Hello,

We sell toys online and want a talking astronaut robot for children of six and up. It should stride across the living room with legs and arms swinging, turn on the spot, dance and light its eyes. It comes with an infrared handset and also answers to a hand held in front of its chest. Children will pose the arms and turn the head. We expect to sell 60,000 a year.

It should look big when unpacked: between 500 and 650 mm tall, but no more than 2.2 kg with the handset. It should manage at least 0.2 m/s on a hard floor, and it must not fall over backward on an 8° ramp. The handset has to work from 4 m, in front of the robot or behind it.

The robot runs on one 3.7 V rechargeable lithium cell, plays for an hour and charges from a 5 V USB-C lead. The handset takes two AA cells. EN 71-1 and EN IEC 62115 apply. Anything a child can grip must take a 90 N pull without breaking or coming off.

Returns eat our margin. Most come from arms forced past their end, wheels or legs held while the motor runs, and parcels dropped by the courier. The packed toy must survive a 1 m drop, and no child's twist of an arm should end in a refund.

The retail price will be near 35 euros, so we need a factory cost of about 13 euros without the carton. We assume you have the usual toy-trade network: board assemblers, press shops, moulders with their own toolroom, spring and wire makers, die casters, turners, sewing shops, printers and painters.

Please send us a proposal.

## Design

**What the toy has to survive**

I size for the full 2.2 kg, or 22 N. On an 8° ramp the slope pulls with 22 × sin 8° = 3 N, or 1.5 N for each foot. The rough cases are a 90 N pull on a hand or boot, an arm wrenched round, a held wheel and a dropped parcel. At 13 euros, every extra motor has to earn its place.

**Striding without falling**

A robot that really lifts its feet must carry its weight over one boot at each step. With boots 134 mm apart, that means a large sway and several servos. It would fall often and break the price. One motor in the chest that cranks both legs is cheap, but it cannot steer.

I put one motor and a set of wheels in each boot. The boots never leave the floor. When one runs ahead of the other, the legs swing; run together they glide, and run against each other they turn the robot. Two motors do everything.

Each foot has two driven 35 mm wheels, 37 mm behind the middle of the leg, and two 20 mm idlers under the toe. Wheels alone would let the robot tip back early. With the centre of mass at half height, 290 mm, and above the middle of the leg, the limit is atan(37/290) = 7.3°. So the boots run long at the heel, and each sole carries two skids there that reach 90 mm back and clear the floor by 0.8 mm.

**Keeping the body upright on loose legs**

With only a hip pin and an ankle pin, the body could pitch freely about the hips. Each hollow leg therefore hides a second bar, and the two form a parallelogram between pelvis and boot. The bars are 28 mm apart, one ahead of the body's weight and one behind it. On a level floor both stay pressed, so their play does not show as wobble. The controller takes 0.4 s to reach speed, which keeps it so.

The legs must also swing against each other, or both could lean the same way. A steel peg in each thigh, 39 mm behind the hip, works a rocker in the pelvis. A spring in the rocker brings the legs side by side with about 0.5 N m. The stride is ±8°, which moves each ankle 196 × sin 8° = 27 mm either way.

Both thighs turn on one steel tube, 10 mm across with a 2 mm wall. Ankle pins, pegs and the link shaft are cold-headed from steel wire, and knurled where they are pressed into plastic.

**Arms that swing and can be forced**

A servo in each shoulder would add cost and gears to strip. Instead, a rod runs from each leg's peg to a crank on the shoulder axis. The peg moves 5.4 mm and the crank is 28 mm long, so the arm swings about 11° each way.

Posing must not fight that linkage. A sprung disc clicks into grooves in the crank every 15°, all the way round. This swing has no end stop to break: a forced arm clicks on. I estimate that it lets go between 0.35 and 0.8 N m, depending on friction.

The arm spreads, and the elbow bends, on joints clamped over O-rings. With the arm at its inner stop, 16° off plumb, 90 N straight down at the fingertips acts 79 mm out from the root of the shoulder hub's blade. That is 7.1 N m, about 30 MPa in the cored 14 × 9 mm section. Pulling up an arm that is raised to its outer stop puts three times as much in it, above acetal's yield. The hubs are therefore die-cast in zinc, which yields only above 200 MPa and adds about 60 g for both.

**Power in the boot**

At 3.7 V a 130-size brushed motor should turn at about 8,000 rpm under load. Four spur stages give 60:1, so the wheels turn at 133 rpm and the robot does 0.24 m/s. A worm would be smaller, but wastes much of a small motor's power.

At full stride the rocker's spring adds about 1.5 N at each foot. On the ramp that makes 3 N × 17.5 mm = 53 mN m at the axle. At 70 % efficiency the motor must give 53 / 60 / 0.7 = 1.3 mN m. I estimate 3 mN m at the driver's 0.9 A limit.

A held wheel must not strip the teeth. The output gear drives the axle through a face clutch with eight greased ridges, which slips at about 0.11 N m. Wheels held from rest may stall the motor instead; the current limit and a time-out cover that.

**Shells, moulds and the dropped parcel**

At this volume, steel injection moulds pay. The visible shells are ABS, which takes a drop better than plain polystyrene. Walls are 2.2 mm with about 1° of draft. Limbs, torso and helmet split into halves that pull straight out of the mould; slides are kept for pieces such as the boots and shoulder hubs.

The halves lock with a tongue along the seam. Most of the shells' screw bosses sit 1.2 mm deep in sockets, so a sideways blow does not land on the screws alone.

Gears, cranks and rods are acetal, which slides well. The detent disc is PA6, because it rubs on acetal. The visor and sensor windows are smoked polycarbonate. Only the caps and thigh plates are painted. Caps, cranks, hubs, gears, boots and gearboxes are the same on both sides, which saves moulds.

**Hearing the handset and seeing a hand**

Two infrared emitters sit behind the outer chest windows and a receiver behind the middle one. A black holder with sleeves and ribs keeps their light from reaching the receiver directly. The receiver also reads the handset from the front. A second one looks out of the back of the helmet.

**Cell, leads and doors**

The 1,200 mAh cell lies behind a door in the back. Running motors take 2 × 0.35 A, eyes and electronics 0.14 A and average sound about 0.1 A. That gives 1.2 / 0.94 = 1.3 hours.

Both battery doors have captive screws, for EN IEC 62115. Two wires run down inside each leg, with slack at the ankle. On the main board only the two motor sockets are alike, so its leads cannot be swapped with harm. The leads to the back have slack, so it can be held off while they are plugged.

**Building and mending it**

Gearboxes are closed first and screwed into the soles; the boots go on top. The legs close round their links and wires and are pinned to the boots. The pelvis frame closes round the rocker, and the hip tube carries the legs. Then the torso front lies face down, and boards, pelvis, arms and head drop in before the back is screwed on.

For repair, eight screws free the back. The elbow, knee and ankle caps and the hip covers have only a dab of hot-melt and can be prised off.

**Check against the request**

- Height: met, 579 mm, within 500 to 650.
- Mass: estimated at 2.0 to 2.1 kg with the handset, against 2.2 kg; to be summed again with the strengthening below, then weighed.
- Speed: 0.24 m/s gliding, if the motor holds 8,000 rpm. In a stride the slower foot must keep 0.16 m/s for a mean of 0.2, so each full step takes at least 4 × 27 / 80 = 1.35 s. To be tested.
- Turning, dancing, talking and lit eyes: motors, speaker and eye board are drawn; to be tested with the program.
- 8° ramp: standing and starting uphill, to be tested. The start, at 0.24 / 0.4 = 0.6 m/s², tips the robot like another 3.5° of slope. Even with the weight 14 mm behind the middle, the skids hold to atan(76/290) = 14.7°, less 0.9° of lean before they touch. That leaves 2.3° beyond slope and start, and play in the bars eats into it. Skids that reached only 65 mm back would hold to atan(51/290) = 10°, less 1.6° of lean: 0.4° beyond the slope, too little for any useful start. Thin skids standing out alone would snap in a 90 N pull, so the boots reach back with them; the long heels must still pass the drop. The skids also touch once the toe wheels climb 0.8 × 105 / 53 = 1.6 mm, and beyond that they lift the drive wheels. The robot can therefore stall at a rug's edge or at the foot of a ramp. The skids must be sprung or the drive axle set further back, by an amount still to be worked out, and then tested.
- One hour: 1.3 hours calculated; to be tested. Constant loud sound would bring it just under an hour, so the controller must hold the sound's average to 1.2 − 0.84 = 0.36 A.
- USB-C charging, AA cells, captive door screws: met. The rest of EN 71-1 and EN IEC 62115 is to be tested.
- Handset at 4 m, and the hand before the chest: to be tested. The front receiver sees 45° to each side, so signals from straight beside the robot depend on reflections.
- 90 N pull: missed sideways at a boot. The hip tube itself holds: with a 1 mm wall it would bend for good at 58 mm³ × 355 MPa / 256 mm = 80 N, but its 2 mm wall bears 85 mm³ × 355 MPa / 256 mm = 118 N. The two small ears that screw the pelvis frame to the torso take most of the same 90 N × 256 mm = 23 N m, and must be strengthened for it; their sections and screws have to be worked out. Missed too when an arm raised to its outer stop is pulled up: 90 N × 244 mm = 22 N m puts about 90 MPa in the shoulder hub's blade, which the zinc bears. But the arm's ABS slot and pivot take nearly the same moment, and the torso's thin ABS shoulder bearings over 2,000 N each. On the inner one's 1.4 × 22 mm that is 65 MPa, above ABS's yield, so slot, pivot and bearings must be strengthened, to sizes still to be worked out. A pull along the arm should hold. A pull across the hand against the elbow's stop puts nearly 900 N on a small tooth, whose bending has to be worked out first. Both are to be tested, and so are a pull on the head and the hot-melt under the caps and hip covers.
- Forced arms and held wheels: the shoulder's swing and the wheels slip by design, at torques that vary with friction. The arm's spread, the elbow and the neck have fixed stops that a child can force, so each must be sized for a child's twist or made to slip before I can promise no refunds. All are to be tested.
- Forced legs: a leg held while the motor runs should come to no harm, since the wheels' clutch slips at 110 / 17.5 = 6.3 N and puts only 6.3 × 196 / 39 = 32 N on the peg. But the hips have no overload clutch. 70 N at an ankle puts 70 × 196 / 39 = 350 N on the peg, about what its ABS seat takes. So the 90 N pull is missed fore and aft at a boot too. I still leave out a clutch to save parts, but the peg's seat must get a thicker, better ribbed boss for 90 × 196 / 39 = 450 N. Its size has to be worked out, and the torso's hip opening may have to grow with it.
- 1 m drop: to be tested.
- 13 euros: not costed; the parts list must be priced before release. The two motors, passive limbs, shared pieces and little paint serve it.

The model below still lacks the stronger ears, arm slots, pivots, shoulder bearings and peg seats, and the changes to the skids or drive axles and to the stops. I won't release it for tooling until all are in, because they answer the 90 N pull, the ramp's foot and forced arms.

design.py (build123d, millimetres) builds the pieces and their assembly, and ends with product, the parts list, where each made piece names the folder of its shop programs. Its other words: bodies: what moves as one, the first standing still; joins: how the copies of a body hold; joints: a tree, each at 0 in the pose drawn; stops: copies that meet at the end of a range; loops: pins that close a linkage; couples: gears, screws, belts and cables; followers: pushed along until they touch; rolls: how it runs on the floor; springs: their two ends; cables: drawn only; order: each copy with the way it comes from, and how far; show: about six seconds of the product at work; along: threaded on before the wire is fixed; beside: lies by the product; yearly: how many are made in a year; spec: the ratings, loads, sizes and flows of such a product; drives: what moves each axis. Part 1 of 4:

FILE: design.py
"""Astronaut walking robot, with its handset."""
import math
from bisect import bisect
from functools import cache
from itertools import accumulate

from build123d import *

# Each moulding is drawn as it lies in its mould, with Z along the pull. Front and rear halves have X to the robot's left, Y up and
# Z forward; inner and outer halves have X backward, Y up and Z outward. Symmetric outlines are given by one half.

# ---------------------------------------------------------------- moulding and screws
WALL, DRAFT, RIB_DRAFT, RIB_T = 2.2, 1, 0.6, 1.4
INSIDE_R, SHUT_LEAN = 1, 3.5  # the radius between two walls; the lean of a window's edge, where a mould's halves shut on each other
LIP, LIP_H = 1, 1.6  # the outer lip of a seam, and the height of the tongue behind it
FULL = 99  # a corner that is rounded as far as its sides allow
SCREW_D, SCREW_L, LONG_SCREW_L, SHORT_SCREW_L = 2.6, 8, 10, 6
PILOT_D, CLEAR_D, BOSS_D, HEAD_ROOM, WELL_D, SOCKET = 2.2, 2.9, 5.5, 5.8, 8.6, 1.2
BOARD_T, BOARD_HOLE = 1.6, 2.9
# A door's screw is captive (EN IEC 62115): it is driven through a retaining washer in the door's cup, which then lies round its neck
CAPTIVE_L, CAPTIVE_THREAD, CAPTIVE_NECK, RETAINER = 12, 5, 1.9, (4.4, 2.1, 0.5)  # washer: outside, hole, thickness
DOOR_HEAD_SEAT, RETAINER_SEAT, DOOR_CUP_H = 0.2, 1.5, 7.2  # behind the door's inner face; the cup has room for the whole thread

# ---------------------------------------------------------------- axes: heights above the floor, and ranges
HEAD_Z, SHOULDER_Z, HIP_Z, KNEE_Z, ANKLE_Z, AXLE_Z = 518, 432, 256, 161, 60, 17.5
SHOULDER_X, LEG_SEAM_X, FOOT_X = 106, 62, 67
ELBOW, FOREARM = (-6.5, -75), 93  # the elbow from the shoulder's pivot, across and along the upper arm; the wrist from the elbow
NECK_TURN, STRIDE, SPREAD, BEND = 30, 8, (16, 86), 60  # spread counts from the plumb line
SPREAD_POSE, BEND_POSE = {1: 23, -1: 18}, 22  # 1 is the robot's left side, -1 its right

# ---------------------------------------------------------------- helmet, from its centre
HELMET_R, JAW_DROP, JAW_R, CHIN_SLOPE = 56, 14, 29, 6
CREST = [(44, 20, 30), (53, 18.5, 25), (58, 16, 19), (61, 10, 10)]  # height, half width, half depth
VISOR, VISOR_FLANGE = [(0, 35.5, 95), (40, 24.5, 7), (40, -26, 11), (0, -35, 100)], 3
VISOR_TAB = (43.6, -JAW_DROP / 2, 30.2)  # the end of a tab on the flange, where the gate is trimmed off
CHEEK_PAD, CHEEK_RISE = (34, 52, -15, 15, 3), 1.6
EAR_D, EAR_POD_D, EAR_POD_X, EAR_TOP, EAR_SEAT = 35, 41, 54.5, 59.5, 51
EAR_FLANGE, GATE_FLAT = 1.3, 0.7  # the cap's gate is trimmed on a flat of its flange, clear of the groove
NECK_R, NECK_WALL, NECK_SEAT, NECK_FLANGE, NECK_LUG = 15, 3.2, -44.5, (20, -59.4, -62), (4, 24)  # flange: radius, top, bottom; lug: half width, reach
HELMET_SCREWS = [(0, 46, 8, 19.5), (26, -35.5, 12, 21.5), (-26, -35.5, 12, 21.5)]
MASK_SCREWS = [(17, 37.5, 24, 9), (-17, 37.5, 24, 9)]
EYE_X, EYE_Y, DOT_PITCH, DOT_D = 15, 1, 7, 3
MASK_Z, MASK_STEP, MASK_LEAN, EYE_BOARD_Z, EYE_BOARD = 38, 11, 1, 31, (30, 9)
EYE_SCREWS = [(25.5, EYE_Y, EYE_BOARD_Z, 9), (-25.5, EYE_Y, EYE_BOARD_Z, 9)]
REAR_PORT_Y, REAR_PORT_SEAT, RECEIVER_BOARD_Z = 19, -45.7, -42.9  # a second receiver reads the handset from behind
RECEIVER_BOARD_Y, RECEIVER_BOARD, RECEIVER_PLUG = 15, (15, 10), (0, -6)
RECEIVER_SCREWS = [(x, 11, RECEIVER_BOARD_Z, 8.5) for x in (10.5, -10.5)]

# ---------------------------------------------------------------- torso: height, apex, corners (x, depth), half width
CHEST = [(332, 58, (42, 56.5), (45, 54), (65, 30), 67), (349, 60.5, (44, 59), (47.5, 56), (68, 30), 70),
         (380, 64, (47, 62), (53.5, 54.5), (70, 29), 72), (414, 66.5, (50, 64), (60, 51.5), (73, 30), 75),
         (433, 63, (58, 55), (64, 47), (73.5, 28), 75), (446, 56.5, (65, 45), (69, 39), (73.5, 24), 75),
         (456, 48, (67.5, 34), (70.5, 29), (73.5, 18), 74.5), (464, 37, (66.5, 23), (70, 19), (72.5, 11), 73.5),
         (470, 25, (53, 15.5), (60.5, 12), (66, 6), 67), (472.5, 18, (30, 13), (40, 9.5), (47.5, 4.5), 49)]
CHEST_CREASE, CHEST_TOP = CHEST[3][0], CHEST[-1][0]
BACK_DEPTH = 54
BACK = [BACK_DEPTH] * 5 + [52, 47, 38, 26, 18]  # depths at the chest's heights
FLANK = [(338, 71, 36), (356, 74.5, 34), (376, 76, 27), (390, 69, 16)]  # height, half width, half depth
BELT = [(301, 51, (41, 49), (61, 29), 63), (342, 64.5, (46, 62), (71, 34), 73), (351, 57, (42, 55), (66, 30), 67.5)]
BAND = [(292, 46.5, (38, 44.5), (55, 26), 56.5), (310, 50, (39, 48), (58, 27), 60)]
BELT_BACK, BAND_BACK = (47, 57, 51), (42, 45)
PELVIS = [(238, 38, 11, 26), (240, 42, 18, 33), (246, 44.2, 25, 37.5), (256, 44.5, 32, 39), (274, 44.5, 38.5, 39), (300, 44.5, 42, 39)]  # height, half width, front, back
STRAP, STRAP_X, STRAP_W = [(455, 38), (462, 40), (470, 32), (475, 21), (478.5, 9)], 55.5, 12
COLLAR, COLLAR_RISE = [(26, 427, 20), (42, 440, 10), (42, 482)], (0.7, 1.1)  # drawn on the seam, and carried forward and up
FLAP, FLAP_NOTCH, FLAP_RISE = [(15, -20, 3), (21, 0, 12), (36, 14, 3), (36.5, 24)], [(13, 7.5, 5), (22, 25)], 1.6  # from the pelvis's middle
DIMPLES, DIMPLE_DEPTH = [(0, 250, 3), (40, 352, 2.5), (STRAP_X, 464, 3.5)], 0.4  # on the pelvis, the chest's corners and the straps: x, height, diameter
SHOULDER_PAD_R, SHOULDER_PAD_X = 36.5, 77
PORT_Z, PORT_D, PORT_PITCH, PORT_FACE, PORT_TILT = 433, 11, 14, 62.4, 20
BUTTON_Z, BUTTON_D, BUTTON_FACE, BUTTON_SEAT, BUTTON_TRAVEL = 396, 21, 66.3, 61, 0.3
BUTTON_FLANGE = (BUTTON_SEAT - 1.7, BUTTON_SEAT - 0.3)  # short of its seat, so that no tolerance holds the switch down
PORT_SEAT, PORT_FLANGE, HOLDER_T = 56, (6.3, 6.9, 1.4), 1.4  # flange: half sizes, thickness
SENSOR_BOARD_Z = PORT_SEAT - PORT_FLANGE[2] - HOLDER_T  # the receiver stands inside its window, and sees 45 degrees to each side
SENSOR_BOARD_Y, SENSOR_BOARD, SLEEVE = 428, (32, 11), (7.6, 4.8, 58.8)  # round an emitter: outside, bore, end
BUTTON_BOARD_Z, BUTTON_BOARD, MAIN_BOARD_Z, MAIN_BOARD_Y, MAIN_BOARD = 52, (22, 9), 38, 350, (32, 28)  # boards: half sizes
TORSO_SCREWS = [(k * x, y, seat, depth) for x, y, seat, depth in ((36, 454, 20, 21.5), (63, 378, 14, 21.5), (51, 318, 20, 23)) for k in (1, -1)]
MAST_SCREWS = [(15.5, 299, 20, 24.5), (-15.5, 299, 20, 24.5)]
SENSOR_SCREWS = [(x, 425, SENSOR_BOARD_Z, 7.2) for x in (27.5, -27.5)]
BUTTON_SCREWS = [(17.5, BUTTON_Z, BUTTON_BOARD_Z, 10), (-17.5, BUTTON_Z, BUTTON_BOARD_Z, 10)]
MAIN_SCREWS = [(x, MAIN_BOARD_Y + y, MAIN_BOARD_Z, depth) for x in (27.5, -27.5) for y, depth in ((-23.5, 18), (23.5, 22))]
# The main board's sockets: series, ways and place. Only the two motors' are alike, so that no lead fits where it would do harm
PLUGS = {"speaker": ("PicoBlade", 2, -19, 23), "eyes": ("ZH", 2, -10.5, 23), "sensor": ("PH", 5, 1.5, 23), "button": ("ZH", 3, 14, 23), "cell": ("PH", 3, -25, 12),
         "switch": ("XH", 2, -17, -23), "left motor": ("PH", 2, -5, -23), "right motor": ("PH", 2, 5, -23), "socket": ("XH", 3, 17, -23)}
SERIES = {"XH": (2.5, 9.8, 1.2), "PH": (2, 8, 1.2), "ZH": (1.5, 5.6, 1), "PicoBlade": (1.25, 5.7, 1)}  # JST and Molex: pitch, height with the plug in, wire over its insulation
PLUG_PITCH, PLUG_H, WIRE_D = SERIES["PH"]
BIGHT_HALF, BIGHTS = 14, {"switch": (17, 326, 60), "socket": (-16, 326, 60), "cell": (25, 370, 60), "speaker": (7, 392, -60)}  # slack in the leads to the back: x, foot, rise
SENSOR_PLUG, HEAD_PLUG, BUTTON_PLUG = (0, -7), (-15, -7), (9.5, 0)  # on the backs of the small boards
NECK_RIB, NECK_PAD_Y, NECK_PAD = (459, 461), 465.2, (8, 3, 0.5)  # pad: diameter, thickness, squeeze
BEARING_RIB, HIP_OPENING = (64.5, 66.3), (21.7, 31, 12.8)  # opening: forward, backward, half height at the seam
BAY, BAY_DEPTH, DOOR, DOOR_TAB_X, DOOR_SLIDE = (-30.5, 30.5, 362, 399), 8, (-34, 34, 354.5, 411, 4), 16, 3
DOOR_T, DOOR_CUP, DOOR_SCREW = 2, 8.2, (0, 404.8, DOOR_CUP_H - BACK_DEPTH, 6.5)
CELL = (52, 34, 6.2)  # lithium pouch 603450 with its protection board
CELL_SOCKET, CELL_SOCKET_AT = (4.8, 9.8, 13), (27, (BAY[2] + BAY[3]) / 2)  # JST PH, 3 poles, wire to wire
SPEAKER_Y, SPEAKER_D, SPEAKER_SEAT, SPEAKER_H = 432, 40, -45, (3.5, 7)  # rim and magnet
FOAM_T, FOAM_SET, CELL_PAD, SPEAKER_PAD = 2.6, 1.8, (30, 20), (16, 10)  # foam pads, free and squeezed
SPEAKER_SCREWS = [(x, SPEAKER_Y, SPEAKER_SEAT + SPEAKER_H[1] + FOAM_SET, 14.5) for x in (26, -26)]
PANEL, PANEL_Z, PANEL_Y, SWITCH_X, SOCKET_X, EAR_PITCH, SWITCH_TRAVEL = (30, 7), -48, 326, 15, -15, 21, 3
TACT_BODY, TACT_H, EAR_T = 3.5, 5, 0.6  # a 6 x 6 x 5 tactile switch; the mounting plates of switch and socket
PANEL_SCREWS = [(x + k * EAR_PITCH / 2, PANEL_Y, PANEL_Z + 8, 6.5) for x in (SWITCH_X, SOCKET_X) for k in (1, -1)]

# ---------------------------------------------------------------- pelvis and arm linkage
# A leg's pivots lie ahead of the body's weight and its link's pins behind it: both bars are always pressed, so that their play is
# taken up. The controller ramps the motors over 0.4 s, which keeps them so.
HIP_Y, LINK_Y, PEG_Y = -14, 14, 25  # from the middle of the leg, backward
PEG_ARM = PEG_Y - HIP_Y
PEG_TRAVEL, LINK_TRAVEL = (arm * math.sin(math.radians(STRIDE)) for arm in (PEG_ARM, LINK_Y - HIP_Y))
HIP_SHAFT, SHAFT_CHAMFER, HIP_BOSS, SHAFT_CLIP = (10, 2, 99), 0.3, 14.4, (18.4, 0.3, 2)  # one steel tube through both hips: diameter, wall, half length; clip: outside, strip, height
LINK_SHAFT, LINK_BOSS = (5.6, 43.5, 69), 9  # its thicker middle, and the half lengths of that and of the whole
PIN_D, PIN_L, PIN_HEAD, PIN_BOSS = 5, 83, (1.25, 1.3), 9  # head: rim, height
PIN_KNURL, PEG_KNURL, KNURL_GRIP, PIN_PLAY = (6.5, 0.2), (3.2, 0.3), 0.08, 0.15  # knurls: length, and rise over the shank; rise, grip and play are on the diameter
BORE_LAND, HIP_HUB = 2.8, 9  # the straight length of a moulded bore; the depth of the thigh's hubs
PEG_D, PEG_L, PEG_TIP, PEG_SHOULDER, PEG_BOSS = 6, 32, 24, 37.3, 10.6  # a steel peg in each leg; its tip and its boss's end from the middle
FRAME_BOX, FRAME_HALF, FRAME_MAST, MAST_HALF = (-22.5, 31.5, 241.5, 287, (13, 5, 4, 4)), 33, (-21, 8, 278, 310, 4), 9.5
FRAME_SCREWS = [(1, 250, 8, 23), (10, 272, 8, 23), (-10, 273, 8, 23), (-6, 300, 0, 7.5)]
ROCKER_ARM, ROCKER_T, ROCKER_HALF, TRUNNION_D, HORN_T = 27, 7, 9.8, 8, 2.8
ROCKER_SPRING, ROCKER_SPRING_L, SPRING_ARM = (8, 1), 20, 21  # outside, wire; as fitted; its axis above the rocker's
CRANK_R, CRANK_FACE, SLEEVE_D, HUB_D, HUB_END, SPRING_SEAT = 28, 61.4, 22, 16, 62, 48.5  # from the middle
HUB_SPLINE, SPLINE_PLAY = (6, 4.8, 6.5, 2.6), 0.25  # keys: number, root and tip from the axis, width
DETENT_R, DETENTS, RIDGE_W, DETENT_H, RIDGE_H = (9.5, 13), 24, 2.1, 0.5, 0.55  # the heights of the shoulder's ridges and the foot clutch's
DETENT_SPRING, WASHER = (8.4, 1), (9, 3.2, 0.8)  # spring: outside, wire; washer DIN 9021 M3
ROD_X, ROD_T, ROD_W, ROD_BENDS = (34, 53.6), 2.8, 7, (55, 150)  # its inner face below and above
ROD_FORK, FORK_BACK = 14, 1.2  # its diameter, and how far its middle lies behind the peg
STUD_D, STUD_END = 6, ROD_X[1] - 0.2  # the crank's stud
ROD_L = math.hypot(PEG_Y + CRANK_R, SHOULDER_Z - HIP_Z)
ROD_LEAN = math.degrees(math.asin((PEG_Y + CRANK_R) / ROD_L))

# ---------------------------------------------------------------- arms
GUARD_R, GUARD_BORE, GUARD_BASE, GUARD_TIP = (36, 32), 27.5, 77.4, 112
GUARD_EDGE = [(81, -45), (82, -10, 60), (91, 15, 30), (110, 27.5, 3), (111, 45)]  # x, height over the shoulder's axis
HUB_KEY, BLADE_W, BLADE_T, EYE_R, PIVOT_D = (19, 16.4), 14, 9, 9.6, 6.5  # key: diameter, across flats
SHOULDER_RING, ELBOW_RING, RING_SUNK = (10, 2.5, 0.6), (7, 2, 0.4), 0.8  # O-rings for friction: bore, cord, squeeze
UPPER_ARM = [(-67, -29.5, 16.5, 14.5), (-56, -30.5, 19, 19), (-32, -30.5, 23, 24.5), (-10, -26, 24.5, 26), (2, -23.5, 24, 25.5),
             (12, -20, 20.5, 22), (19, -14, 14.5, 15.5), (23, -6.5, 6.5, 7)]  # along, inner side, outer side, half depth
UPPER_ARM_SCREW, KNUCKLE_SCREW = (-5, -42, 0, 19), (ELBOW[0], ELBOW[1] + 11, 0, 12)  # the second takes the prising of the elbow's stop
BARREL_R, BARREL_HALF, KNUCKLE_HALF = 17.5, 24.5, 8
ELBOW_TOOTH = (12, 2.3)  # the stop: its inner end from the axis, and its half width
FOREARM_ROWS = [(-FOREARM, 19.5, 22, 0.7), (-79, 25.5, 24, 0.6), (-75, 28, 26, 0.55), (-55, 29.5, 26.5, 0.45), (-35, 28, 24.5, 0.45),
                (-17, 24, 19, 0.55), (-5, 23, 12.5, 0.7)]  # along, half width, half depth, fullness
FOREARM_PANEL, FOREARM_SCREW = [(20, -73, 3), (15, -50, 20), (4, -36, 4)], (0, -60, 4, 22)
CAP_D, CAP_H, CAP_RING = 33, 4.6, 2
PALM_Z, PALM_HALF, PALM_ROUND = -8, 18, (9, 5.5)  # the hand's parting plane, from the forearm's
PALM = [(-28, 16, 4), (-20, 19, 6), (-8, 19, 6), (8, 19, 6)]  # along from the wrist, back and palm side
FINGER = [((-27.6, -0.6), (-27.6, 16)), ((-31, 5), (-33, 16)), ((-39, 1.5), (-44, 10)), ((-42.5, -8), (-49.5, -4)), ((-47, -28), (-52, -26.5))]  # palm side, back
FINGER_PITCH = 9
FINGERS_X = [(k - 1.5) * FINGER_PITCH for k in range(4)]
THUMB = [(-38, -23.5, 3.4, 2, 3), (-30, -23.5, 4.6, 3, 11), (-20, -22, 6, 3, 15), (-12, -20.5, 6.5, 4, 12), (-2, -19, 5, 3, 3)]  # along, middle, half width, back, palm side

# ---------------------------------------------------------------- legs: outlines as (back, height, radius); widths from the seam
THIGH = [(-28, 167, 2), (-36, 184, 4), (-33.5, 285, 31), (32.5, 285, 31), (32.5, 198, 40), (19, 167, 4)]
THIGH_OUT, THIGH_IN, HIP_IN, THIGH_STEP = 34, 25.5, 16.5, (229, 235)
FRAME_MOUTH = LEG_SEAM_X - HIP_IN - 0.3  # the pelvis frame's bosses end just short of the thighs
THIGH_CHAMFER = {1: (7, 10), -1: (7, 4.5)}  # 1 is the outer half, -1 the inner
KNEE_R, KNEE_HALF, KNEE_BAND, KNEE_BAND_RISE = 20, {1: 34.5, -1: 26}, {1: 29, -1: 17}, 0.8
SHIN = [(34, -10, 10, 27), (42, -20, 20, 29), (60, -25, 26, 29.5), (88, -24, 30, 29), (116, -28, 35, 30.5), (134, -25, 30, 29.5), (153, -15, 17, 28)]  # height, front, back, half width
SHIN_SECTIONS = 22  # of its loft, close enough for an even wall
SHIN_GUARD = [(109, -29, 11), (113, -30.5, 17), (124, -30.5, 20), (136, -27.5, 21), (146, -22.5, 21)]  # height, front, half width
HIP_COVER, HIP_COVER_H = [(-25, 276.5, 22), (24, 276.5, 22), (22, 191, 4), (9, 191, 6), (-26, 236, 30)], 5.5
PLATE, PLATE_T, PLATE_END, PLATE_TAB_Z, PLATE_SEAM = [(202, 10.5), (255, 15), (295, 15.5)], 2.8, 10, 220, (0.4, 0.25)  # height, half width; seam: half width, rise
LEG_SCREWS = [(-6, 270, 0, 14), (-5, 229, 0, 21.5), (0, KNEE_Z, 0, 23.5), (0, 76, 0, 22), (0, 44, 0, 22)]
LINK_W, LINK_T, LINK_EYE, LINK_WAIST = 8, 10, 9.4, (9.5, 125, 200)  # waist: place behind the middle, from, to
LINK_GUIDES = [(LINK_Y, 84), (LINK_WAIST[0], 185), (LINK_Y, 240)]
WIRE_Y, HIP_WIRE_Y, WIRE_EXIT = -13.5, 1, 3.5  # the last is the half size of the shin's hole

# ---------------------------------------------------------------- boots: height, toe, heel, half width
SLIPPER = [(13, -97.5, 88.5, 41.5), (24, -95.5, 87, 40.8), (33, -87, 81, 39.8), (40, -68, 69, 38.5), (46, -44, 52, 33)]
TOE_R, HEEL_R, SOLE_Z = 34, 23, (2, 16)
ANKLE_ARCH = [(30, -44, 57, 36.8), (48, -41, 50, 36.4), (66, -33, 36, 36), (79, -22, 23, 35.6), (87, -11, 11, 35)]
INSTEP = [(28, -68, 23), (52, -60, 20), (63, -44, 18)]  # height, front, half width
TOE_CAP, TOE_CAP_RISE = [(14, -104), (14, -90, 6), (26, -72, 4)], 0.5
SHIN_OPENING, ANKLE_CAP_D, ANKLE_CAP_X, ANKLE_BOSS_X = (-30.1, 30.1, -28.5, 31.5, 3), 42, 38.8, 41.8
AXLE_Y, IDLER_Y, AXLE_D, AXLE_HALF, WHEEL_X, WHEEL_W = 37, -68, 3, 30.5, 21.5, 9
TYRE_D, TYRE_RIDGE, TYRE_STRETCH, RIM_D, IDLER_D, IDLER_RIB_X = 2 * AXLE_Z, 0.6, 0.4, 29, 20, 17.5
HEEL_SKID, WIRE_GRIP = (4.5, 90.4, 0.8), (-17.5, -37, 28)  # skids: from the middle, rear end, height above the floor
SOLE_SCREWS = [(29, -44, 20, 20.5), (-29, -44, 20, 20.5), (12, 55.5, 22, 17), (-12, 55.5, 22, 17)]

# ---------------------------------------------------------------- foot gearbox, from the axle; Z runs along the shafts
MODULE, SHIFT, BACKLASH, GEAR_PLAY, GEAR_PIN = 0.5, 0.35, 0.1, 0.15, (2, 24)
STAGES = [(10, 30), (12, 30), (12, 30), (10, 32)]  # teeth of pinion and wheel, 60:1 in all
SHAFTS = [-sum(MODULE * (a + b) / 2 for a, b in STAGES[k:]) for k in range(5)]  # motor, three stepped gears, axle
GEAR_Z, GEAR_W, GEAR_L, OUTPUT_Z = (-2.5, 1, 4.5), 3, (7, 7, 8), (8.6, 12)
CASE, CASE_Z, CASE_WALL = (-58.5, 13.5, -12.2, 12.2, 4), (-10, 17), 1.8
PIN_ENDS = (CASE_Z[0] + 2.5, CASE_Z[0] + 2.5 + GEAR_PIN[1])
MOTOR_FACE, MOTOR_CAN, PINION_Z = -7, (15, 20, 25), (-3.5, 1.5)  # a 130-size can
CASE_SCREWS = [(-54.2, 0, CASE_Z[1], 23), (9.2, 7.9, CASE_Z[1], 23), (9.2, -7.9, CASE_Z[1], 23)]
CASE_EARS, EAR_Y = [(-24.5, -16), (-45, 25)], (-3, -0.8)
CLUTCH_R, CLUTCH_SPRING, COLLAR_Z, DOG_FLANGE, DOG_END = (3.4, 6), (4.8, 0.6), (-7, -6), 1.8, 16.5
AXLE_BODY, DOG_SEAT, WHEEL_SEAT = 3.4, 3.1, 2.6  # the drive axle steps down, so that each knurl (0.25 larger) clears every bore that passes it

# ---------------------------------------------------------------- handset, face up, from the middle of its seam
HANDSET, HANDSET_H, EMITTER_X = (-28, 28, -62, 62, 11), {1: 7, -1: 18.5}, 11
KEY_PANEL, KEYS_HALF, KEY_ROWS = (-23, 23, -41, 46, 1), 20.5, (27, 1.5, -14.5, -30.5)
STEER_KEY = [(2.5, 16, 1.5), (KEYS_HALF, 16, 2.5), (KEYS_HALF, 2, 2), (10, 2, 1.2), (8, 7.5, 9), (2.5, 10, 1.2)]
HANDSET_BOARD = [(-24, -43, 2), (24, -43, 2), (24, 47, 2), (15, 47, 1), (15, 57.6, 2), (-15, 57.6, 2), (-15, 47, 1), (-24, 47, 2)]
HANDSET_BOARD_Z, MAT_T, KEYPAD_RIBS, HANDSET_PEGS, TAB_HOLE = 0.25, 1, (45, 8.75, -6.5, -22.5, -38.5), [(12, -6.5), (-12, -22.5)], 2.2
HANDSET_SCREWS = [(x, y, -5, 9.5) for x in (20, -20) for y in (52, -52)]
AA_X, AA_L, AA_BAY, CONTACT_T, CONTACT_DIMPLE, CONTACT_SPRING = 7.4, 50.3, (-15, 15, -38.5, 18.5), 0.4, 2, 4.7  # IEC R6 cells
CONTACT_HALF, CONTACT_SLOT, PILL, KEY_GAP = 6, (1, 2.6, 4.4), (4, 0.5, 0.9), 1.2  # slot: depth, its block's depth, half its window; pill: diameter, thickness, stroke
HANDSET_DOOR, HANDSET_DOOR_Z, HANDSET_TAB_X = (-18, 18, -46.5, 31, 3), -16.3, 8
HANDSET_DOOR_SCREW = (0, 24.7, HANDSET_DOOR_Z + DOOR_CUP_H, 6.5)

# ---------------------------------------------------------------- sketch and feature tools
def tan(degrees):
    return math.tan(math.radians(degrees))


def polar(radius, degrees, x=0, y=0):
    return x + radius * math.cos(math.radians(degrees)), y + radius * math.sin(math.radians(degrees))


def both_sides(half):
    """A list of points from the middle line outward, completed by its mirror image."""
    return [(-p[0], *p[1:]) for p in half[::-1] if p[0]] + list(half)


def oblong(x0, x1, y0, y1, radius=0):
    return [(x0, y0, radius), (x1, y0, radius), (x1, y1, radius), (x0, y1, radius)]


def outline(points, inset=0, z=0):
    """A closed line through corners (x, y) or (x, y, radius), moved inward by inset."""
    corners = [Vector(p[0], p[1], z) for p in points]
    hand = math.copysign(1, sum(a.cross(b).Z for a, b in zip(corners, corners[1:] + corners[:1])))
    bends = []
    for k, corner in enumerate(corners):
        come, go = (corner - corners[k - 1]).normalized(), (corners[(k + 1) % len(corners)] - corner).normalized()
        corner = corner + Vector(0, 0, hand).cross(come + go) * (inset / (1 + come.dot(go)))
        if len(points[k]) < 3 or not points[k][2]:
            bends.append([corner])
            continue
        radius = max(points[k][2] - inset * math.copysign(1, hand * come.cross(go).Z), 0.3)
        half = math.acos(come.dot(go)) / 2
        crown = corner + (go - come).normalized() * radius * (1 / math.cos(half) - 1)
        bends.append([corner - come * radius * math.tan(half), crown, corner + go * radius * math.tan(half)])
    edges = []
    for bend, following in zip(bends, bends[1:] + bends[:1]):
        if len(bend) == 3:
            edges.append(Edge.make_three_point_arc(*bend))
        if (following[0] - bend[-1]).length > 1e-6:
            edges.append(Edge.make_line(bend[-1], following[0]))
    return Wire(edges)


def profile(points, inset=0):
    face = Face(outline(points, inset))
    return face if face.normal_at().Z > 0 else -face


def stack(points, levels):
    """An outline carried through levels (z, inset): drafted walls and chamfers."""
    return Solid.make_loft([outline(points, inset, z) for z, inset in levels], ruled=True)


def rounded_stack(points, levels):
    """A stack whose levels (z, inset, radius) round the edge between the faces that meet there."""
    line = outline([(levels[0][0], FULL), *levels, (levels[-1][0], FULL)])  # its last two edges and its first only close it
    spans = [[outline(points, (edge @ t).Y, (edge @ t).X) for t in ((0, 1) if edge.geom_type == GeomType.LINE else (0, 0.25, 0.5, 0.75, 1))] for edge in line.order_edges()[1:-2]]
    faces = [face for wires in spans for face in Shell.make_loft(wires, ruled=len(wires) == 2).faces()]
    return Solid(Shell([*faces, Face(spans[0][0]), Face(spans[-1][-1])]))


def border(faces):
    """The edges round a patch of faces."""
    edges = [edge for face in faces for edge in face.edges()]
    return [edge for edge in edges if edges.count(edge) == 1]


def round_end(block, side, radius):
    """A block with the edges of its upper (1) or lower (-1) end rounded."""
    return block.fillet(radius, block.faces().sort_by(Axis.Z)[-1 if side > 0 else 0].edges())


def prism(points, z0, z1, draft=DRAFT, inset=0):
    """An outline at z0, extruded to z1 and narrowing by the draft (widening, if that is negative)."""
    if not draft:
        return Solid.extrude(Face(outline(points, inset, z0)), (0, 0, z1 - z0))
    return stack(points, [(z0, inset), (z1, inset + abs(z1 - z0) * tan(draft))])


def pad(points, height, chamfer, wall=0, draft=1.5, radius=0):
    """A drafted, chamfered block on the parting plane; with wall, the room in it. chamfer: (across, up); radius rounds the chamfer's edges."""
    side, (across, up) = math.copysign(1, height), chamfer
    slope = math.atan2(across, up)
    knee, top = abs(height) - up - wall * math.tan(slope / 2), abs(height) - wall
    lean = wall + knee * tan(draft)
    edges = [(side * knee, lean), (side * top, lean + (top - knee) * across / up)]
    return rounded_stack(points, [(0, wall), *((*edge, radius) for edge in edges)]) if radius else stack(points, [(0, wall), *edges])


def post(x, y, d, z0, z1, draft=0):
    """A round post or hole, d across at z0, narrowing toward z1 by the draft (widening, if that is negative)."""
    at, high = Plane((x, y, z0), x_dir=(0.6, 0.8, 0), z_dir=(0, 0, z1 - z0)), abs(z1 - z0)
    return Solid.make_cone(d / 2, d / 2 - high * tan(draft), high, at) if draft else Solid.make_cylinder(d / 2, high, at)


def rib(x0, x1, y0, y1, tip, root):
    """A rib that has these sizes at its tip and thickens toward its root."""
    return prism(oblong(x0, x1, y0, y1), tip, root, -RIB_DRAFT)


def turned(points, axis=Axis.Z):
    """A solid of revolution from corners (radius, place along the axis[, corner radius])."""
    plane = Plane(axis.position, x_dir=(0, 0, -1) if abs(axis.direction.Z) < 0.5 else (1, 0, 0), z_dir=axis.direction)
    face = Plane(plane.origin, x_dir=plane.x_dir, z_dir=-plane.y_dir) * profile(points)
    return Solid.revolve(face, 360, axis)


def slab(z0, z1, reach=700):
    return Solid.make_box(2 * reach, 2 * reach, abs(z1 - z0), Plane((-reach, -reach, min(z0, z1))))


def united(solids):
    first, *rest = solids
    return first.fuse(*rest) if rest else first


def flowing(rows, count, lead):
    """Rows of numbers on curves through the given rows that never overshoot them, spaced along the leading columns and closer at the ends."""
    steps = [math.hypot(b[0] - a[0], max(abs(b[i] - a[i]) for i in lead)) for a, b in zip(rows, rows[1:])]
    rates = [[(v - u) / h for u, v in zip(a, b)] for a, b, h in zip(rows, rows[1:], steps)]
    slopes = [rates[0], *([2 * p * q / (p + q) if p * q > 0 else 0 for p, q in zip(a, b)] for a, b in zip(rates, rates[1:])), rates[-1]]
    run, out = [0, *accumulate(steps)], []
    for i in range(count):
        share = i / (count - 1)
        k = min(bisect(run, along := run[-1] * (share - 0.12 * math.sin(2 * math.pi * share))), len(steps)) - 1
        t, h = (along - run[k]) / steps[k], steps[k]
        out.append([(1 + 2 * t) * (1 - t) ** 2 * a + t * (1 - t) ** 2 * h * p + t * t * (3 - 2 * t) * b + t * t * (t - 1) * h * q
                    for a, b, p, q in zip(rows[k], rows[k + 1], slopes[k], slopes[k + 1])])
    return out


def sunk(table, level, wall, ring):
    """The corners (as complex numbers, clockwise) of a section at this level, one wall under the skin that the table gives."""
    levels = [row[0] for row in table]

    def skin(at):
        k = max(min(bisect(levels, at), len(table) - 1), 1)
        t = min(max((at - levels[k - 1]) / (levels[k] - levels[k - 1]), 0), 1)
        row = [a + t * (b - a) for a, b in zip(table[k - 1][1:], table[k][1:])]
        return [complex(*row[i:i + 2]) for i in range(0, len(row), 2)]

    here = skin(level)
    near = [(skin(level + wall * math.sin(a)), wall * math.cos(a)) for a in (math.pi * k / 32 for k in range(-16, 17))]
    out = []
    for k, corner in enumerate(here):
        sides = [here[(j + 1) % len(here)] - here[j] for j in (k - 1, k) if ring or 0 <= j < len(here) - 1]
        inward = [-1j * s / abs(s) for s in sides]
        depth = [max(((other[k] - corner) / n).real + rest for other, rest in near) for n in inward]
        if len(sides) == 1:
            out.append(corner + depth[0] / inward[0].real)
            continue
        middle = sum(inward) / abs(sum(inward))
        turn = inward[0] / middle
        out.append(corner + middle * complex(sum(depth) / 2 / turn.real, (depth[0] - depth[1]) / 2 * turn.imag / (turn.imag ** 2 + 0.03)))
    return out


def section(corners, rounds, ring):
    """The line through a section's corners, which are rounded over these lengths, or as far as the sides allow."""
    count, edges, ends = len(corners), [], []
    for k, corner in enumerate(corners):
        reach = [(corners[j] - corner).normalized() * min(rounds[k], 0.94 * (corners[j] - corner).length * rounds[k] / (rounds[k] + rounds[j]))
                 if rounds[k] else Vector() for j in (k - 1, (k + 1) % count)]
        ends.append((corner + reach[0], corner + reach[0] * 0.45, corner + reach[1] * 0.45, corner + reach[1]))
    for k, bend in enumerate(ends):
        if rounds[k]:
            edges.append(Edge.make_bezier(*bend))
        if ring or k < count - 1:
            edges.append(Edge.make_line(bend[-1], ends[(k + 1) % count][0]))
    return Wire(edges)


def body(rows, rounds, wall=0, side=1, creases=(), ring=False, sections=0):
    """A sculpted solid lofted through rows (level, corners); with wall, the room in it. It flows, but for creases at the levels named.
    A half shell runs along Y, and its corners (x, height) go over from the parting plane and back to it, on that side.
    A ring runs up Z from an open bottom, and its corners (x, y) go round clockwise."""
    rows = [[level, *(v for corner in corners for v in corner)] for level, corners in rows]
    breaks = [0, *(k for k, row in enumerate(rows) if row[0] in creases), len(rows) - 1]
    runs = [rows[a:b + 1] for a, b in zip(breaks, breaks[1:])]
    lead = (1, 2, 4) if ring else (1, -2)
    table = [rows[0], *(row for run in runs for row in flowing(run, 121, lead)[1:])]
    low, high = rows[0][0], rows[-1][0]
    rounds = [r and max(r - wall / 2, 0.6) for r in (rounds if ring else (0, *rounds, 0))]
    faces, wires = [], []
    for run in runs:
        a, b, first = run[0][0], run[-1][0], len(wires)
        start, end = a + wall * (a == low and not ring), b - wall * (b == high)
        for row in flowing(run, sections or (2 if len(run) == 2 else (2 if len(rows) < 9 else 3) * len(run) + 1), lead):
            level = start + (row[0] - a) * (end - start) / (b - a)
            corners = sunk(table, level, wall, ring) if wall else [complex(*row[i:i + 2]) for i in range(1, len(row), 2)]
            lean = tan(DRAFT) * (2 * (level - low) / (high - low) - 1)  # draft on the end faces
            wires.append(section([Vector(c.real, c.imag, level) if ring else Vector(c.real, level - lean * c.imag, side * c.imag) for c in corners], rounds, ring))
        faces += Shell.make_loft(wires[first:], ruled=len(run) == 2).faces()
    faces += [Face(wire if ring else wire.close()) for wire in (wires[0], wires[-1])]
    if not ring:
        faces.append(Face(Wire([e for face in faces for e in face.edges() if abs((e @ 0.3).Z) + abs((e @ 0.7).Z) < 1e-4])))
    return Solid(Shell(faces))


def arch(half_width, height, lean=2, middle=0):
    """The corners of a half section that leans in from the parting plane."""
    top = half_width - height * tan(lean)
    return [(middle - half_width, 0), (middle - top, height), (middle + top, height), (middle + half_width, 0)]


def crowned(apex, *corners):
    """The corners of a symmetric half section whose middle face bows out to this apex."""
    return both_sides([(0, apex + 0.95 * (apex - corners[0][1])), *corners])


def lathed(x, y, points):
    """A turned feature that stands at x, y."""
    return turned(points).rotate(Axis.Z, 53).translate((x, y, 0))


def half_turned(points, side, axis):
    """The half of a solid of revolution that lies on one side of the parting plane; its axis lies in that plane."""
    across = Vector(0, 0, 1).cross(axis.direction)
    return Solid.revolve(Plane(axis.position, x_dir=across, z_dir=(0, 0, -1)) * profile(points), 180 * side, axis)


def gear(teeth, shift, z0, z1):
    """An involute spur gear of 20 degrees. A pinion (shift above 0) has a tooth on +X; a wheel has a gap there, and gives the backlash."""
    pitch = MODULE * teeth / 2
    base, root, tip = pitch * math.cos(math.radians(20)), pitch + MODULE * (shift - 1.25), pitch + MODULE * (shift + (0.9 if shift > 0 else 1))
    involute = lambda r: math.sqrt(max((r / base) ** 2 - 1, 0)) - math.acos(min(base / r, 1))
    thick = MODULE * (math.pi / 2 + 2 * shift * tan(20)) - BACKLASH * (shift < 0)
    half = lambda r: math.degrees(thick / (2 * pitch) + involute(pitch) - involute(r))
    start = max(base, root)
    radii, edges = (start, 0.6 * start + 0.4 * tip, tip), []
    for k in range(teeth):
        at, after = (360 * (k + n + (shift < 0) / 2) / teeth for n in (0, 1))
        up, down = [polar(r, at - half(r)) for r in radii], [polar(r, at + half(r)) for r in radii[::-1]]
        gap = [down[-1], polar(root, at + half(root)), polar(root, after - half(root)), polar(start, after - half(start))]
        edges += [Edge.make_three_point_arc(*up), Edge.make_line(up[-1], down[0]), Edge.make_three_point_arc(*down)]
        edges += [Edge.make_line(a, b) for a, b in zip(gap, gap[1:]) if math.dist(a, b) > 1e-6]
    return Solid.extrude(Face(Wire(edges)), (0, 0, z1 - z0)).translate((0, 0, z0))


def face_teeth(count, r0, r1, z, rise):
    """Radial ridges on the face at z, for detents and clutches; the same shapes cut their grooves."""
    ridge = Plane.YZ * prism([(-RIDGE_W / 2, z), (RIDGE_W / 2, z), (0.15, z + rise), (-0.15, z + rise)], r0, r1, 0)
    return [ridge.rotate(Axis.Z, 360 * k / count) for k in range(count)]


# A screw joint is (x, y, seat, pilot depth): a boss stands on the seat's far side, toward way; a well, if any, on its near side.
def boss(x, y, seat, depth, way=1):
    return post(x, y, BOSS_D, seat, seat + way * (depth + 14), -RIB_DRAFT)


def pilot(x, y, seat, depth, way=1):
    r = PILOT_D / 2
    return lathed(x, y, [(0, seat), (r + 0.3, seat), (r, seat + way * 0.3), (r - depth * tan(RIB_DRAFT), seat + way * depth), (0, seat + way * depth)])


def well(x, y, seat, root, socket=SOCKET):
    return post(x, y, WELL_D, seat + math.copysign(socket, seat - root), root, -RIB_DRAFT)


def well_bore(x, y, seat, root):
    return post(x, y, HEAD_ROOM, seat + math.copysign(WALL, root - seat), root, -RIB_DRAFT)


def well_holes(x, y, seat, root):
    """The bore for the screw's head and the driver, the hole for its shank, and the socket that locates the boss."""
    way, r, s = math.copysign(1, seat - root), CLEAR_D / 2, BOSS_D / 2 + 0.1
    return [well_bore(x, y, seat, root), lathed(x, y, [(0, seat - way * 3), (r, seat - way * 3), (r, seat), (s, seat), (s + 0.15, seat + way * SOCKET), (0, seat + way * SOCKET)])]


def pivot_hole(x, y, d, face, inner):
    """A bore with a lead-in at each end: a straight land behind the outer face, and draft from there inward."""
    way, r = math.copysign(1, inner - face), d / 2
    land = face + way * (0.4 + BORE_LAND)
    wide = r + abs(inner - land) * tan(RIB_DRAFT)
    steps = [(0, face - way), (r + 0.4, face - way), (r + 0.4, face), (r, face + way * 0.4), (r, land), (wide, inner - way * 0.7), (wide + 0.7, inner), (0, inner)]
    return lathed(x, y, steps)


def fork(z, root):
    """A lug along Z, one wall thick at its screw; the screw's slot is open along the pull."""
    way, r = math.copysign(1, z - root), CLEAR_D / 2
    lug = prism(oblong(-4.9, 4.9, -WALL / 2, WALL / 2), root, z + 3.5 * way, RIB_DRAFT, -abs(z - root) * tan(RIB_DRAFT))
    return lug.cut(prism(oblong(-r, r, -2, 2), z - r * way, z + 4 * way, -RIB_DRAFT))


def room(form, side, fittings=()):
    """The hollow of a half shell, less the bosses and ribs that stand in it."""
    hollow = united(form(side, WALL))
    return hollow.cut(*fittings) if fittings else hollow


def past_seam(fittings, side):
    """What of these fittings reaches into the other half."""
    return [f & slab(0, -side * 99) for f in fittings if min(side * f.bounding_box().min.Z, side * f.bounding_box().max.Z) < -0.01]


def seam_band(form, side, outer, inner, reach):
    """A band along the seam, between two depths under the skin."""
    rim = lambda wall: united([face for solid in form(side, wall) for face in solid.faces().filter_by(Plane.XY) if abs(face.center().Z) < 1e-4])
    return [Solid.extrude(face, (0, 0, reach)) for face in rim(outer).cut(rim(inner)).faces()]


def tongue(form, side, play=0.15):
    return seam_band(form, side, LIP + play, WALL - play * 2 / 3, -side * LIP_H)


def rebate(form, side):
    return seam_band(form, side, LIP, WALL + 0.3, side * (LIP_H + 0.2))


def other_hand(piece, plane=Plane.XY):
    with BuildPart() as twin:
        add(piece)
        mirror(about=plane, mode=Mode.REPLACE)
    return twin.part


# ================================================================ outer forms of the shells; with wall, the rooms in them
@cache
def skull(wall=0, side=1):
    """Half of the helmet's round form."""
    r, jaw = HELMET_R - wall, (HELMET_R - JAW_R, -JAW_DROP)
    chin = polar(JAW_R - wall, CHIN_SLOPE - 90, *jaw)
    low = (0, chin[1] - chin[0] * tan(CHIN_SLOPE))
    line = Wire([Edge.make_three_point_arc((0, r), polar(r, 45), (r, 0)), Edge.make_line((r, 0), (r, -JAW_DROP)),
                 Edge.make_three_point_arc((r, -JAW_DROP), polar(JAW_R - wall, -45, *jaw), chin), Edge.make_line(chin, low), Edge.make_line(low, (0, r))])
    return Solid.revolve(Face(line), -180 * side, Axis.Y)


@cache
def helmet_form(side, wall=0):
    return [skull(wall, side), body([(y, arch(w, d, 4)) for y, w, d in CREST], (11, 11), wall, side)]


@cache
def chest_form(side, wall=0, up=0, out=0):
    """With up and out, the collar's skin, which stands that much higher and further from the seam."""
    if side > 0:
        rows, rounds = [(y, crowned(apex, *corners, (w, 0))) for y, apex, *corners, w in CHEST], (16, 1.5, 1.5, FULL, 1.5, 1.5, 16)
    else:
        rows, rounds = [(y, arch(w, back, 3)) for (y, *_, w), back in zip(CHEST, BACK)], (30, 30)
    return body([(y + up, [(x, high and high + out) for x, high in corners]) for y, corners in rows], rounds, wall, side, [CHEST_CREASE + up])


@cache
def pelvis_form(side, wall=0):
    return body([(y, arch(w, front if side > 0 else back, 1.5)) for y, w, front, back in PELVIS], (7, 7), wall, side)


@cache
def torso_form(side, wall=0):
    forms = [chest_form(side, wall), pelvis_form(side, wall), body([(y, arch(w, d, 4)) for y, w, d in FLANK], (12, 12), wall, side)]
    for rows, backs in ((BELT, BELT_BACK), (BAND, BAND_BACK)):
        if side > 0:
            step = body([(y, crowned(apex, *corners, (w, 0))) for y, apex, *corners, w in rows], (14, 7, FULL, 7, 14), wall, side, [BELT[1][0]])
        else:
            step = body([(y, arch(w, back, 3)) for (y, *_, w), back in zip(rows, backs)], (28, 28), wall, side, [BELT[1][0]])
        if wall == WALL:  # the room is rounded at the step's foot and behind its crease
            step = step.fillet(INSIDE_R, [edge for edge in step.edges() if (edge @ 0.5).Z * side > 0.1 and edge.bounding_box().size.Y < 2 and edge.center().Y < rows[-1][0] - 2 * WALL])
        forms.append(step)
    r, x = SHOULDER_PAD_R - wall, SHOULDER_PAD_X - wall
    for hand in (1, -1):
        forms.append(body([(y, arch(STRAP_W / 2, d, 1.5, hand * STRAP_X)) for y, d in STRAP], (4.5, 4.5), wall, side))
        forms.append(half_turned([(0, 62 + wall), (r + 0.6, 62 + wall), (r, x - 1.4, 1.5), (0, x)], side, Axis((0, SHOULDER_Z, 0), (hand, 0, 0))))
    return forms


ELBOW_AXIS = Axis((*ELBOW, 0), (1, 0, 0))


@cache
def upper_arm_form(side, wall=0):
    limb = body([(y, arch((b - a) / 2, d, 2, (a + b) / 2)) for y, a, b, d in UPPER_ARM], (FULL, FULL), wall, side)
    r, half = BARREL_R - 0.2 - wall, KNUCKLE_HALF + 0.8 - 1.4 * wall
    return [limb, half_turned([(0, -half), (r, 0.8 - half), (r, half - 0.8), (0, half)], side, ELBOW_AXIS)]


@cache
def forearm_limb(side, wall=0):
    rows = [(y, [(-d, 0), (0.8 - d, full * w), (-full * d, w), (full * d, w), (d - 0.8, full * w), (d, 0)]) for y, w, d, full in FOREARM_ROWS]
    return body(rows, (14, 14, 14, 14), wall, side, [FOREARM_ROWS[1][0], FOREARM_ROWS[2][0]])


@cache
def forearm_form(side, wall=0):
    r, high = BARREL_R - wall, side * (BARREL_HALF - wall)
    return [forearm_limb(side, wall), lathed(0, 0, [(0, 0), (r, 0), (r - BARREL_HALF * tan(DRAFT), high, 0.5), (0, high)])]


@cache
def leg_form(side, wall=0):
    thigh = pad(THIGH, THIGH_OUT if side > 0 else -THIGH_IN, THIGH_CHAMFER[side], wall, radius=INSIDE_R * (wall == WALL))
    if side < 0:  # stepped back beside the pelvis
        step = [(-HIP_IN, 300), (-HIP_IN, THIGH_STEP[1]), (-THIGH_IN - 2, THIGH_STEP[0] - 1), (-50, THIGH_STEP[0] - 1), (-50, 300)]
        thigh = thigh.cut(Plane.ZY * prism(step, -50, 50, 0, -wall)).solid()
        if wall == WALL:  # the room's edges round the step
            thigh = thigh.fillet(INSIDE_R, border(face for face in thigh.faces() if face.normal_at().Z < -0.1 and face.bounding_box().min.Y > THIGH_STEP[0] - 5))
    off, high, r = side * (FOOT_X - LEG_SEAM_X), side * (KNEE_HALF[side] - wall), KNEE_R - wall
    knee = lathed(0, KNEE_Z, [(0, 0), (r, 0), (r - 1, high, 1.5), (0, high)])
    shin = body([(y, [(a, 0), (a + 1, w + off - 9), (a + 0.15 * (b - a), w + off), (b - 0.2 * (b - a), w + off), (b - 1, w + off - 12), (b, 0)])
                 for y, a, b, w in SHIN], (2.5, 3, 7, 7), wall, side, sections=SHIN_SECTIONS)
    guard = body([(y, [(a, 0), (a + 0.8, w + off), (-10, w + off + 1), (-9, 0)]) for y, a, w in SHIN_GUARD], (3, 1), wall, side)
    return [thigh, knee, shin, guard]


def footprint(toe, heel, half_width):
    return [(-half_width, toe), (-half_width, heel), (half_width, heel), (half_width, toe)]


@cache
def boot_form(side=1, wall=0):
    slipper = body([(z, footprint(*row)) for z, *row in SLIPPER], (TOE_R, HEEL_R, HEEL_R, TOE_R), wall, ring=True)
    cheeks = body([(z, footprint(*row)) for z, *row in ANKLE_ARCH], (9, 14, 14, 9), wall, ring=True)
    instep = body([(z, footprint(toe, -20, w)) for z, toe, w in INSTEP], (4, 2, 2, 4), wall, creases=[INSTEP[1][0]], ring=True)
    return [slipper, cheeks, instep]


# ================================================================ head
def ear_axis(hand):
    return Axis((0, 0, 0), (hand, 0, 0))


def helmet_openings():
    """The neck's bore and the grooves that trap the ear caps, half in each shell."""
    r = EAR_D / 2 + 0.15
    groove = [(0, 44), (r - 2.5, 44), (r - 2.5, EAR_SEAT - 0.3), (r + EAR_FLANGE, EAR_SEAT + 0.05), (r + EAR_FLANGE, EAR_SEAT + 1.75), (r, EAR_SEAT + 1.9), (r, 57), (0, 57)]
    return [*(turned(groove, ear_axis(hand)) for hand in (1, -1)), turned([(0, -38), (NECK_R - NECK_WALL, -38), (NECK_R - NECK_WALL, -64), (0, -64)], Axis.Y)]

def helmet_half(side, fittings, relief=()):
    (flange, top, bottom), pod = NECK_FLANGE, EAR_POD_D / 2
    neck = [(0, -43), (flange - 1, -43), (flange - 1, NECK_SEAT + 0.2), (NECK_R, NECK_SEAT), (NECK_R, top), (flange, top - 0.2), (flange, bottom + 0.2), (0, bottom - 0.6)]
    pods = [half_turned([(0, 46), (pod + 3, 46), (pod, EAR_POD_X - 0.3, 1), (0, EAR_POD_X + 0.6)], side, ear_axis(hand)) for hand in (1, -1)]
    ear_walls = [rib(k * (EAR_SEAT - 1.3), k * 58, -pod, pod, 0, side * 30) for k in (1, -1)]
    floor = NECK_SEAT + NECK_WALL  # as thick as the neck, for a twist against its stop
    neck_root = turned([(0, floor - 0.2), (2 * NECK_R, floor + 0.4), (2 * NECK_R, -50), (0, -50)], Axis.Y) & slab(side * (LIP_H + 0.2), side * 40)
    with BuildPart() as half:
        add([*helmet_form(side), *pods, half_turned(neck, side, Axis.Y), *relief])
        add(room(helmet_form, side, [*fittings, *ear_walls, neck_root]), mode=Mode.SUBTRACT)
        add(tongue(helmet_form, side) if side > 0 else rebate(helmet_form, side), mode=Mode.ADD if side > 0 else Mode.SUBTRACT)
        add(helmet_openings(), mode=Mode.SUBTRACT)
    return half.part


def make_helmet_front():
    x0, x1, y0, y1, r = CHEEK_PAD
    cheeks = [skull(-CHEEK_RISE) & prism(oblong(k * x0, k * x1, y0, y1, r), 12, 60, 2) for k in (1, -1)]
    with BuildPart() as helmet:
        add(helmet_half(1, [boss(*s) for s in HELMET_SCREWS + MASK_SCREWS], cheeks))
        add(visor_window(0), mode=Mode.SUBTRACT)
        add([pilot(*s) for s in HELMET_SCREWS + MASK_SCREWS], mode=Mode.SUBTRACT)
    return helmet.part


def helmet_wells():
    return [(x, y, seat, -60) for x, y, seat, _ in HELMET_SCREWS]


def rear_port():
    return post(0, REAR_PORT_Y, PORT_D + 0.25, REAR_PORT_SEAT, -60, DRAFT)


def make_helmet_rear():
    wells = [well(*w) for w in helmet_wells()]
    receiver = [post(0, REAR_PORT_Y, PORT_PITCH + 0.4, REAR_PORT_SEAT, -58, -DRAFT), *(boss(*s, way=-1) for s in RECEIVER_SCREWS)]  # its window's seat, and its board's bosses
    with BuildPart() as helmet:
        add(helmet_half(-1, wells + receiver))
        add(past_seam(wells, -1))
        add(prism(oblong(-NECK_LUG[0], NECK_LUG[0], NECK_FLANGE[2] + 0.3, NECK_FLANGE[1] - 0.3), -NECK_LUG[1], 2 - NECK_FLANGE[0], -DRAFT))  # stop lug
        add([rear_port(), *(h for w in helmet_wells() for h in well_holes(*w)), *(pilot(*s, way=-1) for s in RECEIVER_SCREWS)], mode=Mode.SUBTRACT)
    return helmet.part


def visor_window(inset):
    return prism(both_sides(VISOR), 18, 60, DRAFT, inset - 0.3)


def make_visor():
    """A smoked window, with a flange that is cemented behind the helmet's wall."""
    lap = (skull(WALL + 0.03).shell() & visor_window(-VISOR_FLANGE)).faces()
    hollow = skull(1.7) & visor_window(2)
    dome = [face for face in hollow.faces() if face.normal_at().Z > 0.1]
    with BuildPart() as visor:
        add(Solid.thicken(Shell(lap), -1.8))
        add((skull(-0.3) & visor_window(0.15)).cut(skull(WALL + 1)))
        x, y, z = VISOR_TAB
        add(skull(WALL + 0.03) & prism(oblong(x - 3, x, y - 2.5, y + 2.5), z, z + 4, 0))
        add(hollow.fillet(INSIDE_R, border(dome)), mode=Mode.SUBTRACT)
    return visor.part


def make_ear_cap():
    r, h = EAR_D / 2, EAR_TOP - EAR_SEAT - 0.1
    with BuildPart() as cap:
        with BuildSketch(Plane.XZ):
            add(profile([(r - 1.7, 0), (r + EAR_FLANGE, 0), (r + EAR_FLANGE, 1.6), (r, 1.6), (r - 0.1, h - 3.6, 1), (r - 3, h - 1.2, 1), (r - 6, h - 1.2), (r - 6.6, h - 1.8), (r - 7.4, h - 0.9, 1),
                         (0, h), (0, h - 2), (r - 7, h - 3.4), (r - 3.6, h - 3.2), (r - 1.9, h - 4.6)]))
        revolve(axis=Axis.Z)
        add(prism(oblong(-r, r, -r - 3, GATE_FLAT - EAR_FLANGE - r), 0, 2, -DRAFT), mode=Mode.SUBTRACT)  # the gate's flat
    return cap.part


def eye_dots():
    return [(k * EYE_X + i * DOT_PITCH / 2, EYE_Y + j * DOT_PITCH / 2) for k in (1, -1) for i in (1, -1) for j in (1, -1)]


def make_eye_mask():
    """A stepped black bracket with a light tunnel for each dot of the eyes."""
    half, step, ears = EYE_BOARD[0], EYE_Y + MASK_STEP, MASK_SCREWS[0]
    with BuildPart() as mask:
        add(prism(oblong(-half, half, EYE_Y - 9, step + 1.8, 2), MASK_Z, MASK_Z + 2))
        add(prism([(-21.8, step + 1), (21.8, step + 1), (21.8, ears[1] + 4.5, 2), (-21.8, ears[1] + 4.5, 2)], ears[2] - 2, ears[2]))
        add(Solid.make_loft([outline(oblong(-w, w, y, y + 2.2), 0, z) for w, y, z in ((22, step - 0.4 + MASK_LEAN, ears[2] - 2), (22.3, step - 0.4, MASK_Z))]))
        add([post(x, y, BOSS_D, seat, MASK_Z, -RIB_DRAFT) for x, y, seat, _ in EYE_SCREWS])
        add([post(x, y, DOT_D + 2.6, MASK_Z + 2, MASK_Z + 6, DRAFT) for x, y in eye_dots()])
        add([post(x, y, DOT_D, MASK_Z, MASK_Z + 6, -DRAFT) for x, y in eye_dots()] + [pilot(*s) for s in EYE_SCREWS], mode=Mode.SUBTRACT)
        with Locations([(x, y, seat - 1) for x, y, seat, _ in MASK_SCREWS]):
            Cylinder(CLEAR_D / 2, 2, mode=Mode.SUBTRACT)
    return mask.part


def make_eye_diffuser():
    """An opal strip behind the mask; its two feet stand on the eye board."""
    half, high = EYE_BOARD
    with BuildPart() as strip:
        add(prism(oblong(-half - 0.5, half + 0.5, EYE_Y - high, EYE_Y + high, 2), MASK_Z - 1.3, MASK_Z - 0.1))
        add([rib(-20, 20, EYE_Y + y - 0.5, EYE_Y + y + 0.5, EYE_BOARD_Z, MASK_Z - 1.3) for y in (high - 1, 1 - high)])
        with Locations([(x, y, MASK_Z) for x, y, *_ in EYE_SCREWS]):
            Cylinder(BOSS_D / 2 + 0.25, 4, mode=Mode.SUBTRACT)
    return strip.part


def bare_board(half_sizes, holes):
    with BuildPart() as board:
        with BuildSketch():
            RectangleRounded(2 * half_sizes[0], 2 * half_sizes[1], 2)
            with Locations(holes):
                Circle(BOARD_HOLE / 2, mode=Mode.SUBTRACT)
        extrude(amount=BOARD_T)
    return board.part


def holes_about(screws, y0):
    return [(x, y - y0) for x, y, *_ in screws]


def make_eye_board():
    return bare_board(EYE_BOARD, holes_about(EYE_SCREWS, EYE_Y))


def make_receiver_board():
    return bare_board(RECEIVER_BOARD, holes_about(RECEIVER_SCREWS, RECEIVER_BOARD_Y))


# ================================================================ torso
def shoulder_axis(hand):
    return Axis((0, SHOULDER_Z, 0), (hand, 0, 0))


def torso_openings():
    """The bearings of the neck and the shoulders and the openings at the hips, half in each shell."""
    bore = lambda r, a, b, axis: turned([(0, a), (r, a), (r, b), (0, b)], axis)
    ahead, behind, high = HIP_OPENING
    upper = [(ahead, high / 2, HIP_BOSS / 2 + 0.2), (0, high), (-behind, high - behind * tan(SHUT_LEAN), PEG_BOSS / 2)]
    hip = [(y, HIP_Z + k * z, *r) for k in (1, -1) for y, z, *r in upper[::k]]
    return [bore(NECK_R + 0.2, NECK_RIB[0] - 2, CHEST_TOP + 5, Axis.Y), *(bore(SLEEVE_D / 2 + 0.15, BEARING_RIB[0] - 2, SHOULDER_PAD_X + 3, shoulder_axis(hand)) for hand in (1, -1)),
            *(Plane.ZY * prism(hip, hand * 38, hand * 48, 0) for hand in (1, -1))]


def torso_ribs(side):
    """The inner bearings of the neck and the shoulders."""
    x0, x1 = BEARING_RIB
    return [rib(-24, 24, NECK_RIB[0] + 0.2, NECK_RIB[1] - 0.4, 0, side * 50),
            *(rib(k * (x0 + 0.4), k * x1, SHOULDER_Z - 17, SHOULDER_Z + 17, 0, side * 58) for k in (1, -1))]


def port_holes():
    return [post(k * PORT_PITCH, PORT_Z, PORT_D + 0.25, PORT_SEAT, 70, DRAFT) for k in (-1, 0, 1)] + [post(0, BUTTON_Z, BUTTON_D + 0.5, BUTTON_SEAT, 70, DRAFT)]


def collar(side):
    edge = both_sides(COLLAR)
    return chest_form(side, 0, *COLLAR_RISE) & Solid.make_loft([outline(edge, -0.6), outline(edge, 0.4, side * 60).translate((0, 36, 0))])


def flap():
    """The bevelled shield on the pelvis."""
    level, _, front, _ = PELVIS[4]
    shield = stack(both_sides(FLAP), [(-4, -3), (4, 2)]).cut(stack(both_sides(FLAP_NOTCH), [(-4.5, 3), (4.5, -3)]))
    return pelvis_form(1).translate((0, 0, FLAP_RISE)) & Plane((0, level, front - 0.5), x_dir=(1, 0, 0), z_dir=(0, -0.25, 1)) * shield


def dimples():
    """Shallow round dents, square to the skin."""
    dents = []
    for x, y, d in both_sides(DIMPLES):
        hits = [hit for form in torso_form(1) for hit in form.find_intersection_points(Axis((x, y, 0), (0, 0, 1)))]
        point, normal = max(hits, key=lambda hit: hit[0].Z)
        dents.append(Plane(point, z_dir=normal) * post(0, 0, d - 1, -DIMPLE_DEPTH, 0.6, -50))
    return dents
